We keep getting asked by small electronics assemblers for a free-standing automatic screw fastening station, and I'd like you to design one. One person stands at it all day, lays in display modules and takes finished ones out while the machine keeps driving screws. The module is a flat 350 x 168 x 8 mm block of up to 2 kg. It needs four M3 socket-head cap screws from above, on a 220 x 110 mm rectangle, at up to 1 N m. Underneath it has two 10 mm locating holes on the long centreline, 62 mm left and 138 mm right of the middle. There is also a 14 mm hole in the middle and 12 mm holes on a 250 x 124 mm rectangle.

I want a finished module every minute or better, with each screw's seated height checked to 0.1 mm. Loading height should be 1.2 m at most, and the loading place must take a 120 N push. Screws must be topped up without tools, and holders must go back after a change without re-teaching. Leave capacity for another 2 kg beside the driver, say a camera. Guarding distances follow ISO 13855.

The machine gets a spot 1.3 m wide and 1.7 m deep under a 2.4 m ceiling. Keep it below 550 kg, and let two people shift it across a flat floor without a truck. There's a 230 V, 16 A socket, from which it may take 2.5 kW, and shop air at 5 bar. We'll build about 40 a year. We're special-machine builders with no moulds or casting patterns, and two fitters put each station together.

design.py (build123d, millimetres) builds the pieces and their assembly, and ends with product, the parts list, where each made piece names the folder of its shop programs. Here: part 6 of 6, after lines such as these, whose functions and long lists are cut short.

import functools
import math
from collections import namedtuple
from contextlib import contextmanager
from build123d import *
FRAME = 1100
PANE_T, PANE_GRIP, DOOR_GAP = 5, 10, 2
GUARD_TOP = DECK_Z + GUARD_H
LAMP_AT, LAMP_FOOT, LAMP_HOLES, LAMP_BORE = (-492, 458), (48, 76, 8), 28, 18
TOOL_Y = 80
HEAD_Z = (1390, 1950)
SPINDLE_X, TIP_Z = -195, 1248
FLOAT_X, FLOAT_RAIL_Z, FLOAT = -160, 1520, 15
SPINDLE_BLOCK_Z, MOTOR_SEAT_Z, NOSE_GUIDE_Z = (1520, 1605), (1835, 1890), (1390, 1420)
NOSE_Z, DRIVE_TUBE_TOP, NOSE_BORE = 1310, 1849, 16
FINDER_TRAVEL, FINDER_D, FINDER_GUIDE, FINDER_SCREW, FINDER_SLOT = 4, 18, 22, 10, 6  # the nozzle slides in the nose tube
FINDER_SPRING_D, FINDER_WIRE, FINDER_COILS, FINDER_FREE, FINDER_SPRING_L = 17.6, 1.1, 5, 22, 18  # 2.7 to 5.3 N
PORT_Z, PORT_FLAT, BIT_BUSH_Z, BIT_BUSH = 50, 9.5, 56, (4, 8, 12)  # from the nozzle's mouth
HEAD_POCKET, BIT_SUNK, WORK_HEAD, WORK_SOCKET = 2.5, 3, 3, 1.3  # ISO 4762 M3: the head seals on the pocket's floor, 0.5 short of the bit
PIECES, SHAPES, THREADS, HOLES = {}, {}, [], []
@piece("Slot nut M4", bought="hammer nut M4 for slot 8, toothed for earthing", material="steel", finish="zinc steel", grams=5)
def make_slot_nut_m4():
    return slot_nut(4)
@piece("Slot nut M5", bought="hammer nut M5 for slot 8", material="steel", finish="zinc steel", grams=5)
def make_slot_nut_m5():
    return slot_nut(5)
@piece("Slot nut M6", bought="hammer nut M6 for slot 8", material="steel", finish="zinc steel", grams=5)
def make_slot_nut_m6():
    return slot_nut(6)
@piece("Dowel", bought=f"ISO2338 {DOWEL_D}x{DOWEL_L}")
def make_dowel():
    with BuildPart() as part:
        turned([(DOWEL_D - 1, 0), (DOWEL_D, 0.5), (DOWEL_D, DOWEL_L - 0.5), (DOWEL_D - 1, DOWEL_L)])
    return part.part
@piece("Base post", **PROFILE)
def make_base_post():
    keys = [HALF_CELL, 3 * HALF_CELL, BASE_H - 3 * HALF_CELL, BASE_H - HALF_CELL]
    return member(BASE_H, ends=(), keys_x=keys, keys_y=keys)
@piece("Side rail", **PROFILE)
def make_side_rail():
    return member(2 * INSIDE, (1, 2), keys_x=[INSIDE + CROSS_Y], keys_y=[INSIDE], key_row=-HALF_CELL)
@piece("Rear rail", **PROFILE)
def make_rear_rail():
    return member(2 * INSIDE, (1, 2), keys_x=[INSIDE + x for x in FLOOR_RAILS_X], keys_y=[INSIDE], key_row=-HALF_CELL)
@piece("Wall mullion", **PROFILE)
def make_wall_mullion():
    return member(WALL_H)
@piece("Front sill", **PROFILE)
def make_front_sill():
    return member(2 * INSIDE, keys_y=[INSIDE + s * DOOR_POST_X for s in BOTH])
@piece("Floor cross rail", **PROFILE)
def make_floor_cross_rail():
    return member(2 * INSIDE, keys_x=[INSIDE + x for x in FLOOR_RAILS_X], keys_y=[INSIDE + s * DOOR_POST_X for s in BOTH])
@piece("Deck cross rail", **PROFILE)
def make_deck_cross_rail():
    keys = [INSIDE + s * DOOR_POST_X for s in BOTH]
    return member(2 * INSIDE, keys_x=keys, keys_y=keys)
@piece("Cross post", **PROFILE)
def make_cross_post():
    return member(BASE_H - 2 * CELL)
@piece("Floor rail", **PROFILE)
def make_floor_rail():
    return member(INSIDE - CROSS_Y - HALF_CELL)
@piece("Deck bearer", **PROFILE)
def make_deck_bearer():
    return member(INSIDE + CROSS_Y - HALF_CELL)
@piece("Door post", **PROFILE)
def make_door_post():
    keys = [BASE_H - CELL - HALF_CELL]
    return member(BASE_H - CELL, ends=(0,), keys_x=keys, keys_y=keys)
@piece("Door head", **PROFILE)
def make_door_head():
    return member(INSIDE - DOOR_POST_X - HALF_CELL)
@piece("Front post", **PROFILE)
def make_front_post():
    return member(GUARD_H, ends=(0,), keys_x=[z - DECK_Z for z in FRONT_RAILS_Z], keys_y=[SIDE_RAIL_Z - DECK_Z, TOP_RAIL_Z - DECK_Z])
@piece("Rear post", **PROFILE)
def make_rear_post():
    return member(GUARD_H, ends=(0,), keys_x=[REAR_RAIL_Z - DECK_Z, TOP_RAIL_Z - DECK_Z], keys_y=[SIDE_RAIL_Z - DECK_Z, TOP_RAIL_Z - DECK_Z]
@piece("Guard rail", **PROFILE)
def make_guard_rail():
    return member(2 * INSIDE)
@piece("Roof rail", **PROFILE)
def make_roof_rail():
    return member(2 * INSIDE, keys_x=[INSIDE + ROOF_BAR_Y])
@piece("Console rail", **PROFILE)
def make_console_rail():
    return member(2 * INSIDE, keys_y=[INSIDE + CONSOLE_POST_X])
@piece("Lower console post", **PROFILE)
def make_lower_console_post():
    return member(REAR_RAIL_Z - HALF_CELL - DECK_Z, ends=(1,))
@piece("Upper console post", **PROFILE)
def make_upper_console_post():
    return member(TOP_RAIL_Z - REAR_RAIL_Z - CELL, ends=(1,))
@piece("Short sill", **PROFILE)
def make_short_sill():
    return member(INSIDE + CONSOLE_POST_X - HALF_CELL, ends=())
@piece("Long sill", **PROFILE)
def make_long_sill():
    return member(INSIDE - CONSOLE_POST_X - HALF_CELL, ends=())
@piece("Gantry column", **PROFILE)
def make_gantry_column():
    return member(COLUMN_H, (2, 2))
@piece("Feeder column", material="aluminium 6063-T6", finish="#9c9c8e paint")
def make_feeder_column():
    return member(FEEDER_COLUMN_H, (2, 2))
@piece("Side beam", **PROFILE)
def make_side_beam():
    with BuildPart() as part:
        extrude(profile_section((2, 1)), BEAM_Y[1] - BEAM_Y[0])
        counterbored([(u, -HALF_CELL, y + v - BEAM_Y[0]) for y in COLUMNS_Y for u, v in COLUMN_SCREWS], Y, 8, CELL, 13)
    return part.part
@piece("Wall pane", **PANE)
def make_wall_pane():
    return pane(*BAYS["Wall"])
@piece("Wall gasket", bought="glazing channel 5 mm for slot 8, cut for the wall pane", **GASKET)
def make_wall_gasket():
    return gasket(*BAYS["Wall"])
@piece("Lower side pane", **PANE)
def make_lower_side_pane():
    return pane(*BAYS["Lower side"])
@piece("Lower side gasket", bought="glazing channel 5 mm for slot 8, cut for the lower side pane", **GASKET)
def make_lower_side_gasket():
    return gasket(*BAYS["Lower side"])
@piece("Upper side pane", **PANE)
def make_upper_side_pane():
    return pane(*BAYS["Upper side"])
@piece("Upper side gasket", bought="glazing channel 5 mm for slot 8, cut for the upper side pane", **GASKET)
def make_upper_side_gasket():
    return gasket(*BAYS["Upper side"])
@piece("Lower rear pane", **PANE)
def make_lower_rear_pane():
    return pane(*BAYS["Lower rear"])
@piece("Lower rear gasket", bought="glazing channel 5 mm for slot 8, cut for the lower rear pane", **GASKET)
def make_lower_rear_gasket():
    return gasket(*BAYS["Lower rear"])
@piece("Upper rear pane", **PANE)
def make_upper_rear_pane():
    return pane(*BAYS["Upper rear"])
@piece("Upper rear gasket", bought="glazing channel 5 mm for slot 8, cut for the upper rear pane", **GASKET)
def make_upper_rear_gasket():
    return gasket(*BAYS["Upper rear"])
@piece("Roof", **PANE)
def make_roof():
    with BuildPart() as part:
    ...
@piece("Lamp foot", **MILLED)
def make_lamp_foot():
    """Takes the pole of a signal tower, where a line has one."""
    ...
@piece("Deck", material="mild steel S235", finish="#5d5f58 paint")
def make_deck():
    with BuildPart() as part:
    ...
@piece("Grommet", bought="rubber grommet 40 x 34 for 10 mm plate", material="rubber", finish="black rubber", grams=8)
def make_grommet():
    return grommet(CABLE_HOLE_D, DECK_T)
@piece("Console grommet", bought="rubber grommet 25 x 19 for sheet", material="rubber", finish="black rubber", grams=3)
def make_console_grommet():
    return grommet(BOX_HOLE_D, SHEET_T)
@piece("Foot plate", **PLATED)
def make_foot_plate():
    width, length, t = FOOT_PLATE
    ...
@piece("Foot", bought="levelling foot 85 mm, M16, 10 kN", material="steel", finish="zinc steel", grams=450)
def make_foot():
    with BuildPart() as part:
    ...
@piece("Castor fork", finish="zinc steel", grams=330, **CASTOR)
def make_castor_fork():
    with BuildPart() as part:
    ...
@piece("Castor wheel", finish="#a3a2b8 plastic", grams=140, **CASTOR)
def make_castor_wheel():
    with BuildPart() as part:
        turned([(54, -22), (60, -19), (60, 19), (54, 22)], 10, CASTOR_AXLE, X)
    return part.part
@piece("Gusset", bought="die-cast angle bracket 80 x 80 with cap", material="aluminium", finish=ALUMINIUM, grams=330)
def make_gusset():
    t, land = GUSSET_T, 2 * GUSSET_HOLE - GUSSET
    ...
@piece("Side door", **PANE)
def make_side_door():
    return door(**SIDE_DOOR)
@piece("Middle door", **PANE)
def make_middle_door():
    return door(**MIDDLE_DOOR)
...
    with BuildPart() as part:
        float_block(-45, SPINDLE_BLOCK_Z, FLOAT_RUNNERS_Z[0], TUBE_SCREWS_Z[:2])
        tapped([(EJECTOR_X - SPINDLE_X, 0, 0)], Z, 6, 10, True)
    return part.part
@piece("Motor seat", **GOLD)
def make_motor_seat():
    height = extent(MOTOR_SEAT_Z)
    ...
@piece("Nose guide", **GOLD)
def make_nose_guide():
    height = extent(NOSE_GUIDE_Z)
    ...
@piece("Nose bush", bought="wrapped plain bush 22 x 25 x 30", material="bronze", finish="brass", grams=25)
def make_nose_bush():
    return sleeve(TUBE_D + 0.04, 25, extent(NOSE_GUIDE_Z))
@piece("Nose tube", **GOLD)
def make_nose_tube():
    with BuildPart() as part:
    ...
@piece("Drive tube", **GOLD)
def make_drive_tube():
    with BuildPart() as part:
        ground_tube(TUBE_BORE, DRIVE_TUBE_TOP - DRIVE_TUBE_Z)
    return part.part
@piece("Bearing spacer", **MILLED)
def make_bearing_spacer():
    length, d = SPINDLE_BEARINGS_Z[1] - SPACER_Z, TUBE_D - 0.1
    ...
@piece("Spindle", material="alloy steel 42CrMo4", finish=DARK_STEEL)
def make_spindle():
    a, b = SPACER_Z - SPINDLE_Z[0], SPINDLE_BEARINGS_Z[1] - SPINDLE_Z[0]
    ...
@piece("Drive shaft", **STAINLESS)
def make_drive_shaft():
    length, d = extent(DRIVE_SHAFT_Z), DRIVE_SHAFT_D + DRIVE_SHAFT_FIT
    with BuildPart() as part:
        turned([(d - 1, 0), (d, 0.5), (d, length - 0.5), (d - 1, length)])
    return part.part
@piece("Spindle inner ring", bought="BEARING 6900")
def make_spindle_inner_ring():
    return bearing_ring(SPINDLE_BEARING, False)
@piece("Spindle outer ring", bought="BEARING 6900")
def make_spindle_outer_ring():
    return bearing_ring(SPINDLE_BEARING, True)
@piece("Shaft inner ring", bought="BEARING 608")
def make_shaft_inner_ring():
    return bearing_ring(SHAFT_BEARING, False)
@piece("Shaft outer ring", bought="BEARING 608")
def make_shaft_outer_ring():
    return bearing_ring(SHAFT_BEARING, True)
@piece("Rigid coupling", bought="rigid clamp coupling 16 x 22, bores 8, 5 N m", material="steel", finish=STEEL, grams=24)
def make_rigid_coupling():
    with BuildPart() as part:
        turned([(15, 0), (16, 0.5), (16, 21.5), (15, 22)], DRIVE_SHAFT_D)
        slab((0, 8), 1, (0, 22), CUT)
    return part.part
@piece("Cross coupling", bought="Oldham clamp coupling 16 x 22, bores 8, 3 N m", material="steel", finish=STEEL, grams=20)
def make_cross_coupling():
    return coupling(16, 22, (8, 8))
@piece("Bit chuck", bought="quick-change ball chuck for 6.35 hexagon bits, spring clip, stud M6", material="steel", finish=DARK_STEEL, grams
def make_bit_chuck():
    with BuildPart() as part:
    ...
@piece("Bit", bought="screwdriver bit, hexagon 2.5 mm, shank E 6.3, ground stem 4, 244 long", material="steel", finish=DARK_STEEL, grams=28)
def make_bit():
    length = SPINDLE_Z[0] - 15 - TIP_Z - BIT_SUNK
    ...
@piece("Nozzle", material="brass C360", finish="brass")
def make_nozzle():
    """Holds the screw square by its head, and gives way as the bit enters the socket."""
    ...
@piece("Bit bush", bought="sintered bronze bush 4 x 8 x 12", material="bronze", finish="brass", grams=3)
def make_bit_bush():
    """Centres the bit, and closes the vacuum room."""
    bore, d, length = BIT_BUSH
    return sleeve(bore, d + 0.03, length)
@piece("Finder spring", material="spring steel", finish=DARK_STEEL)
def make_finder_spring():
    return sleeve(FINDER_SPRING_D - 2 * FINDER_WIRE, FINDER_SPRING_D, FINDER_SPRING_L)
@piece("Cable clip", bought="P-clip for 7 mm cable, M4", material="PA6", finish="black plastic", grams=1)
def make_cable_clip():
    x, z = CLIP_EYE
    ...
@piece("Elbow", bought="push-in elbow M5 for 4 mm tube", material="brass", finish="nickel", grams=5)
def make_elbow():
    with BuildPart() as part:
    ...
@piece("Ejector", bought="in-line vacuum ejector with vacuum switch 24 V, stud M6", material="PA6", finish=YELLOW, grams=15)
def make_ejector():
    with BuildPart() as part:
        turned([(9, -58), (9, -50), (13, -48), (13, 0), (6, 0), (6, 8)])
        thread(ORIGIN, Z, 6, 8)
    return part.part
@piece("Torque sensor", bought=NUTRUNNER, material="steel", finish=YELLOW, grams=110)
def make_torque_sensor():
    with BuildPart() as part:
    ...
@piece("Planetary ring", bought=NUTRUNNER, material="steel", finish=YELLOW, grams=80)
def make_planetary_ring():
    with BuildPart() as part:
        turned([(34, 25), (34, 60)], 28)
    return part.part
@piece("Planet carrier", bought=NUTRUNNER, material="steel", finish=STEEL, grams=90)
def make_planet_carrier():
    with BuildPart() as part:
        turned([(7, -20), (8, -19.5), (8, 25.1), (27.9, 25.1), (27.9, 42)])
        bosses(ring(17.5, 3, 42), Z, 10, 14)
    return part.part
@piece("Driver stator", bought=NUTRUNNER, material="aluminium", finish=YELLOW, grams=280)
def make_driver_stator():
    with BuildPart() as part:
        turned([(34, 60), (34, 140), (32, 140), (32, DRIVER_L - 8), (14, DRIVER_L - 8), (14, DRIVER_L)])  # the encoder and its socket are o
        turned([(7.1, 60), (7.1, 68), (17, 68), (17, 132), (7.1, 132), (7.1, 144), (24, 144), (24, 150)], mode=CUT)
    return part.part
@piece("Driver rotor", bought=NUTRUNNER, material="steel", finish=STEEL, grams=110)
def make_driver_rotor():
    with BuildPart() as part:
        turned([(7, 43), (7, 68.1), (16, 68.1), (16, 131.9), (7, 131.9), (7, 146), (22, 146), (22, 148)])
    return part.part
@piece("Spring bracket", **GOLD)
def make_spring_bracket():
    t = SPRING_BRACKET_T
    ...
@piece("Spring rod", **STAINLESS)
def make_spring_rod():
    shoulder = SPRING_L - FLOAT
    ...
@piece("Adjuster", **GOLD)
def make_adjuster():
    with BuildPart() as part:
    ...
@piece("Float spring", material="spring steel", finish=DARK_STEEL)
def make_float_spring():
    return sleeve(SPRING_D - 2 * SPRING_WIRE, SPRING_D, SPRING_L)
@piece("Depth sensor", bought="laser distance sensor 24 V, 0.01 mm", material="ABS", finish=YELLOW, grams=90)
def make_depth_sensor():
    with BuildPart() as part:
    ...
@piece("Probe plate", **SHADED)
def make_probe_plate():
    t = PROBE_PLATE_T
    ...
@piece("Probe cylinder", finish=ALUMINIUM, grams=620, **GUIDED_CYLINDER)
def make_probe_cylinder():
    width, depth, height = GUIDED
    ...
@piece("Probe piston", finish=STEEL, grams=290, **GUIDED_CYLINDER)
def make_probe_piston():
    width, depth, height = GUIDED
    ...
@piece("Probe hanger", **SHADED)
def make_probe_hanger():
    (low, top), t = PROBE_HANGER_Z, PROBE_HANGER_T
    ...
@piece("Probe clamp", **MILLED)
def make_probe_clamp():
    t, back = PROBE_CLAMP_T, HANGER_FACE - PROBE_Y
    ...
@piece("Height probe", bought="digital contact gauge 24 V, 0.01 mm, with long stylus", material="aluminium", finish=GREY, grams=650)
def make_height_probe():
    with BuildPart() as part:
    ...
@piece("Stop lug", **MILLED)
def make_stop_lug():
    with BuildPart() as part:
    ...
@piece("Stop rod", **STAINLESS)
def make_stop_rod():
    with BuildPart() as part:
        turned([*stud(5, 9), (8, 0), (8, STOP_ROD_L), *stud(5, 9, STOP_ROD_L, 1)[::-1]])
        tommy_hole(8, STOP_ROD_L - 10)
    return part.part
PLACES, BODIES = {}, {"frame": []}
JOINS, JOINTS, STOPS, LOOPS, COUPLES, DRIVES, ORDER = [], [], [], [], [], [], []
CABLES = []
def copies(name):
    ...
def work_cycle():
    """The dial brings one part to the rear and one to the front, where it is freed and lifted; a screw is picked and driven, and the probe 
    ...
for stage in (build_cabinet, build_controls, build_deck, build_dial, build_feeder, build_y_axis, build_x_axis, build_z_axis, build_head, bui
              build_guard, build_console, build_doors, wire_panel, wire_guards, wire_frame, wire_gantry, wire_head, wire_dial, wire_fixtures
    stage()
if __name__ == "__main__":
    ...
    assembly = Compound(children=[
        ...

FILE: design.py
        *copies("Cap screw M8x20"),  # Cap screw M8x20
        *copies("Cap screw M8x25"),  # Cap screw M8x25
        *copies("Cap screw M8x35"),  # Cap screw M8x35
        *copies("Cap screw M8x45"),  # Cap screw M8x45
        *copies("Cap screw M10x30"),  # Cap screw M10x30
        *copies("Nut M4"),  # Nut M4
        *copies("Nut M5"),  # Nut M5
        *copies("Nut M8"),  # Nut M8
        *copies("Nut M12"),  # Nut M12
        *copies("Nut M16"),  # Nut M16
        *copies("Nylon-insert nut M5"),  # Nylon-insert nut M5
        *copies("Nylon-insert nut M6"),  # Nylon-insert nut M6
        *copies("Set screw M5x10"),  # Set screw M5x10
        *copies("Slot nut M4"),  # Slot nut M4
        *copies("Slot nut M5"),  # Slot nut M5
        *copies("Slot nut M6"),  # Slot nut M6
        *copies("Sunk screw M4x16"),  # Sunk screw M4x16
        *copies("Sunk screw M4x20"),  # Sunk screw M4x20
        *copies("Sunk screw M5x16"),  # Sunk screw M5x16
        *copies("Sunk screw M5x20"),  # Sunk screw M5x20
        *copies("Sunk screw M6x20"),  # Sunk screw M6x20
        *copies("Sunk screw M8x25"),  # Sunk screw M8x25
        *copies("Sunk screw M8x30"),  # Sunk screw M8x30
    ])
    product = {
        "name": "Automatic screw fastening station",
        "yearly": 40,
        "pieces": PIECES,
        "bodies": BODIES,
        "joins": JOINS,
        "joints": JOINTS,
        "stops": STOPS,
        "loops": LOOPS,
        "couples": COUPLES,
        "drives": DRIVES,
        "tools": [{"on": "Bit-1", "at": [SPINDLE_X, TOOL_Y, TIP_Z + BIT_SUNK], "payload_kg": 2}],
        "springs": [{"copy": "Float spring-1", "from": ["driver", [FLOAT_X, TOOL_Y, MOTOR_SEAT_Z[1]]], "to": ["head", [FLOAT_X, TOOL_Y, HEAD_Z[1]]]},
                    {"copy": "Finder spring-1", "from": ["finder", [SPINDLE_X, TOOL_Y, NOSE_Z + FINDER_GUIDE]], "to": ["driver", [SPINDLE_X, TOOL_Y, NOSE_Z + FINDER_GUIDE + FINDER_SPRING_L]]}],
        # 230 V 16 A: plug, cord, main isolator, gland, breaker. Earth goes to the panel's own screw (the panel's screws bond the enclosure),
        #   on to the earth terminal, and from there to frame, deck, console wall, power supply and each outgoing way.
        # 230 V 11 A, switched: breaker, both contactors in series, terminal strip; from there, each by a 6 A fuse, three servo drives, inverter and driver controller.
        # 24 V 10 A: power supply, fuse module. Its channels: safety relay with curtain, scanners and dump valve 2 A; PLC with sensors and alarm lamp 2 A;
        #   the drives' control boards and the Z brake 4 A; filter fan 0.5 A; and by way of the PLC's terminals screen 2 A, presenter 1 A, head 1 A, slip ring 1 A.
        # Y, X, Z: servo drives 1, 2, 3 (8.5 A peak); one 8 mm cable each carries power, earth, encoder and, on Z, the brake.
        #   Y runs along the right beam, X through the Y chain, Z through the Y and X chains.
        # Dial: inverter (2.5 A), one 9 mm cable for motor and brake; dwell and station-one switches to the PLC.
        # Spindle: driver controller (48 V, 7 A peak) on the PLC's bus; one 7 mm cable for motor, encoder and torque sensor, through all three chains.
        # Limit and home switches: Y and X to their servo drives; Z, depth sensor, gauge, reed and vacuum switches to the head valve's bus node.
        # Air, 5 bar: plug, air set, and from there to the head valve (probe, ejector) and through the rotary union to the valve island and the rear clamp's valve.
        # Fixtures: the island's bus passes the union's slip ring; it reads the clamps' switches and switches the front and the rear clamp's valves.
        # Two stop buttons, four door switches, light curtain and three floor scanners: two channels each to the safety relay, which has a two-channel lead to each
        #   servo drive, the inverter and the driver controller. They brake at full torque, and then their torque is off and the brakes close.
        #   Stop buttons and doors also dump the air; only the stop buttons drop the contactors.
        # The curtain closes the whole front; only the rails and the two levels at which dial and nests stand through it are blanked.
        #   It stops gantry and spindle in 60 ms, for which ISO 13855 asks 280 mm; the head stays 290 behind it. The front fixture is loaded outside it, while the head works.
        # After the start button, dial and clamps move only while all three scanners find the floor clear to 1.7 m from the dial's rim; for that step they stand in for the curtain.
        "cables": CABLES,
        "order": ORDER,
        "show": work_cycle(),
        "carries": [{"on": ["Load plate-1"], "newtons": 120}],
        # The flow is suction, 0.6 bar below the room's, through the ring gap round the bit
        "spec": {"grams": 480000, "size": [FRAME, None, GUARD_TOP + PANE_T + LAMP_FOOT[2]], "volts": 230, "watts": 2500,
                 "flows": [{"of": "air", "bar": 0.6, "in": [SPINDLE_X, TOOL_Y, TIP_Z + 1], "out": [SPINDLE_X - PORT_FLAT - 9, TOOL_Y, TIP_Z + PORT_Z + 14], "bore": 0.4}]},
    }
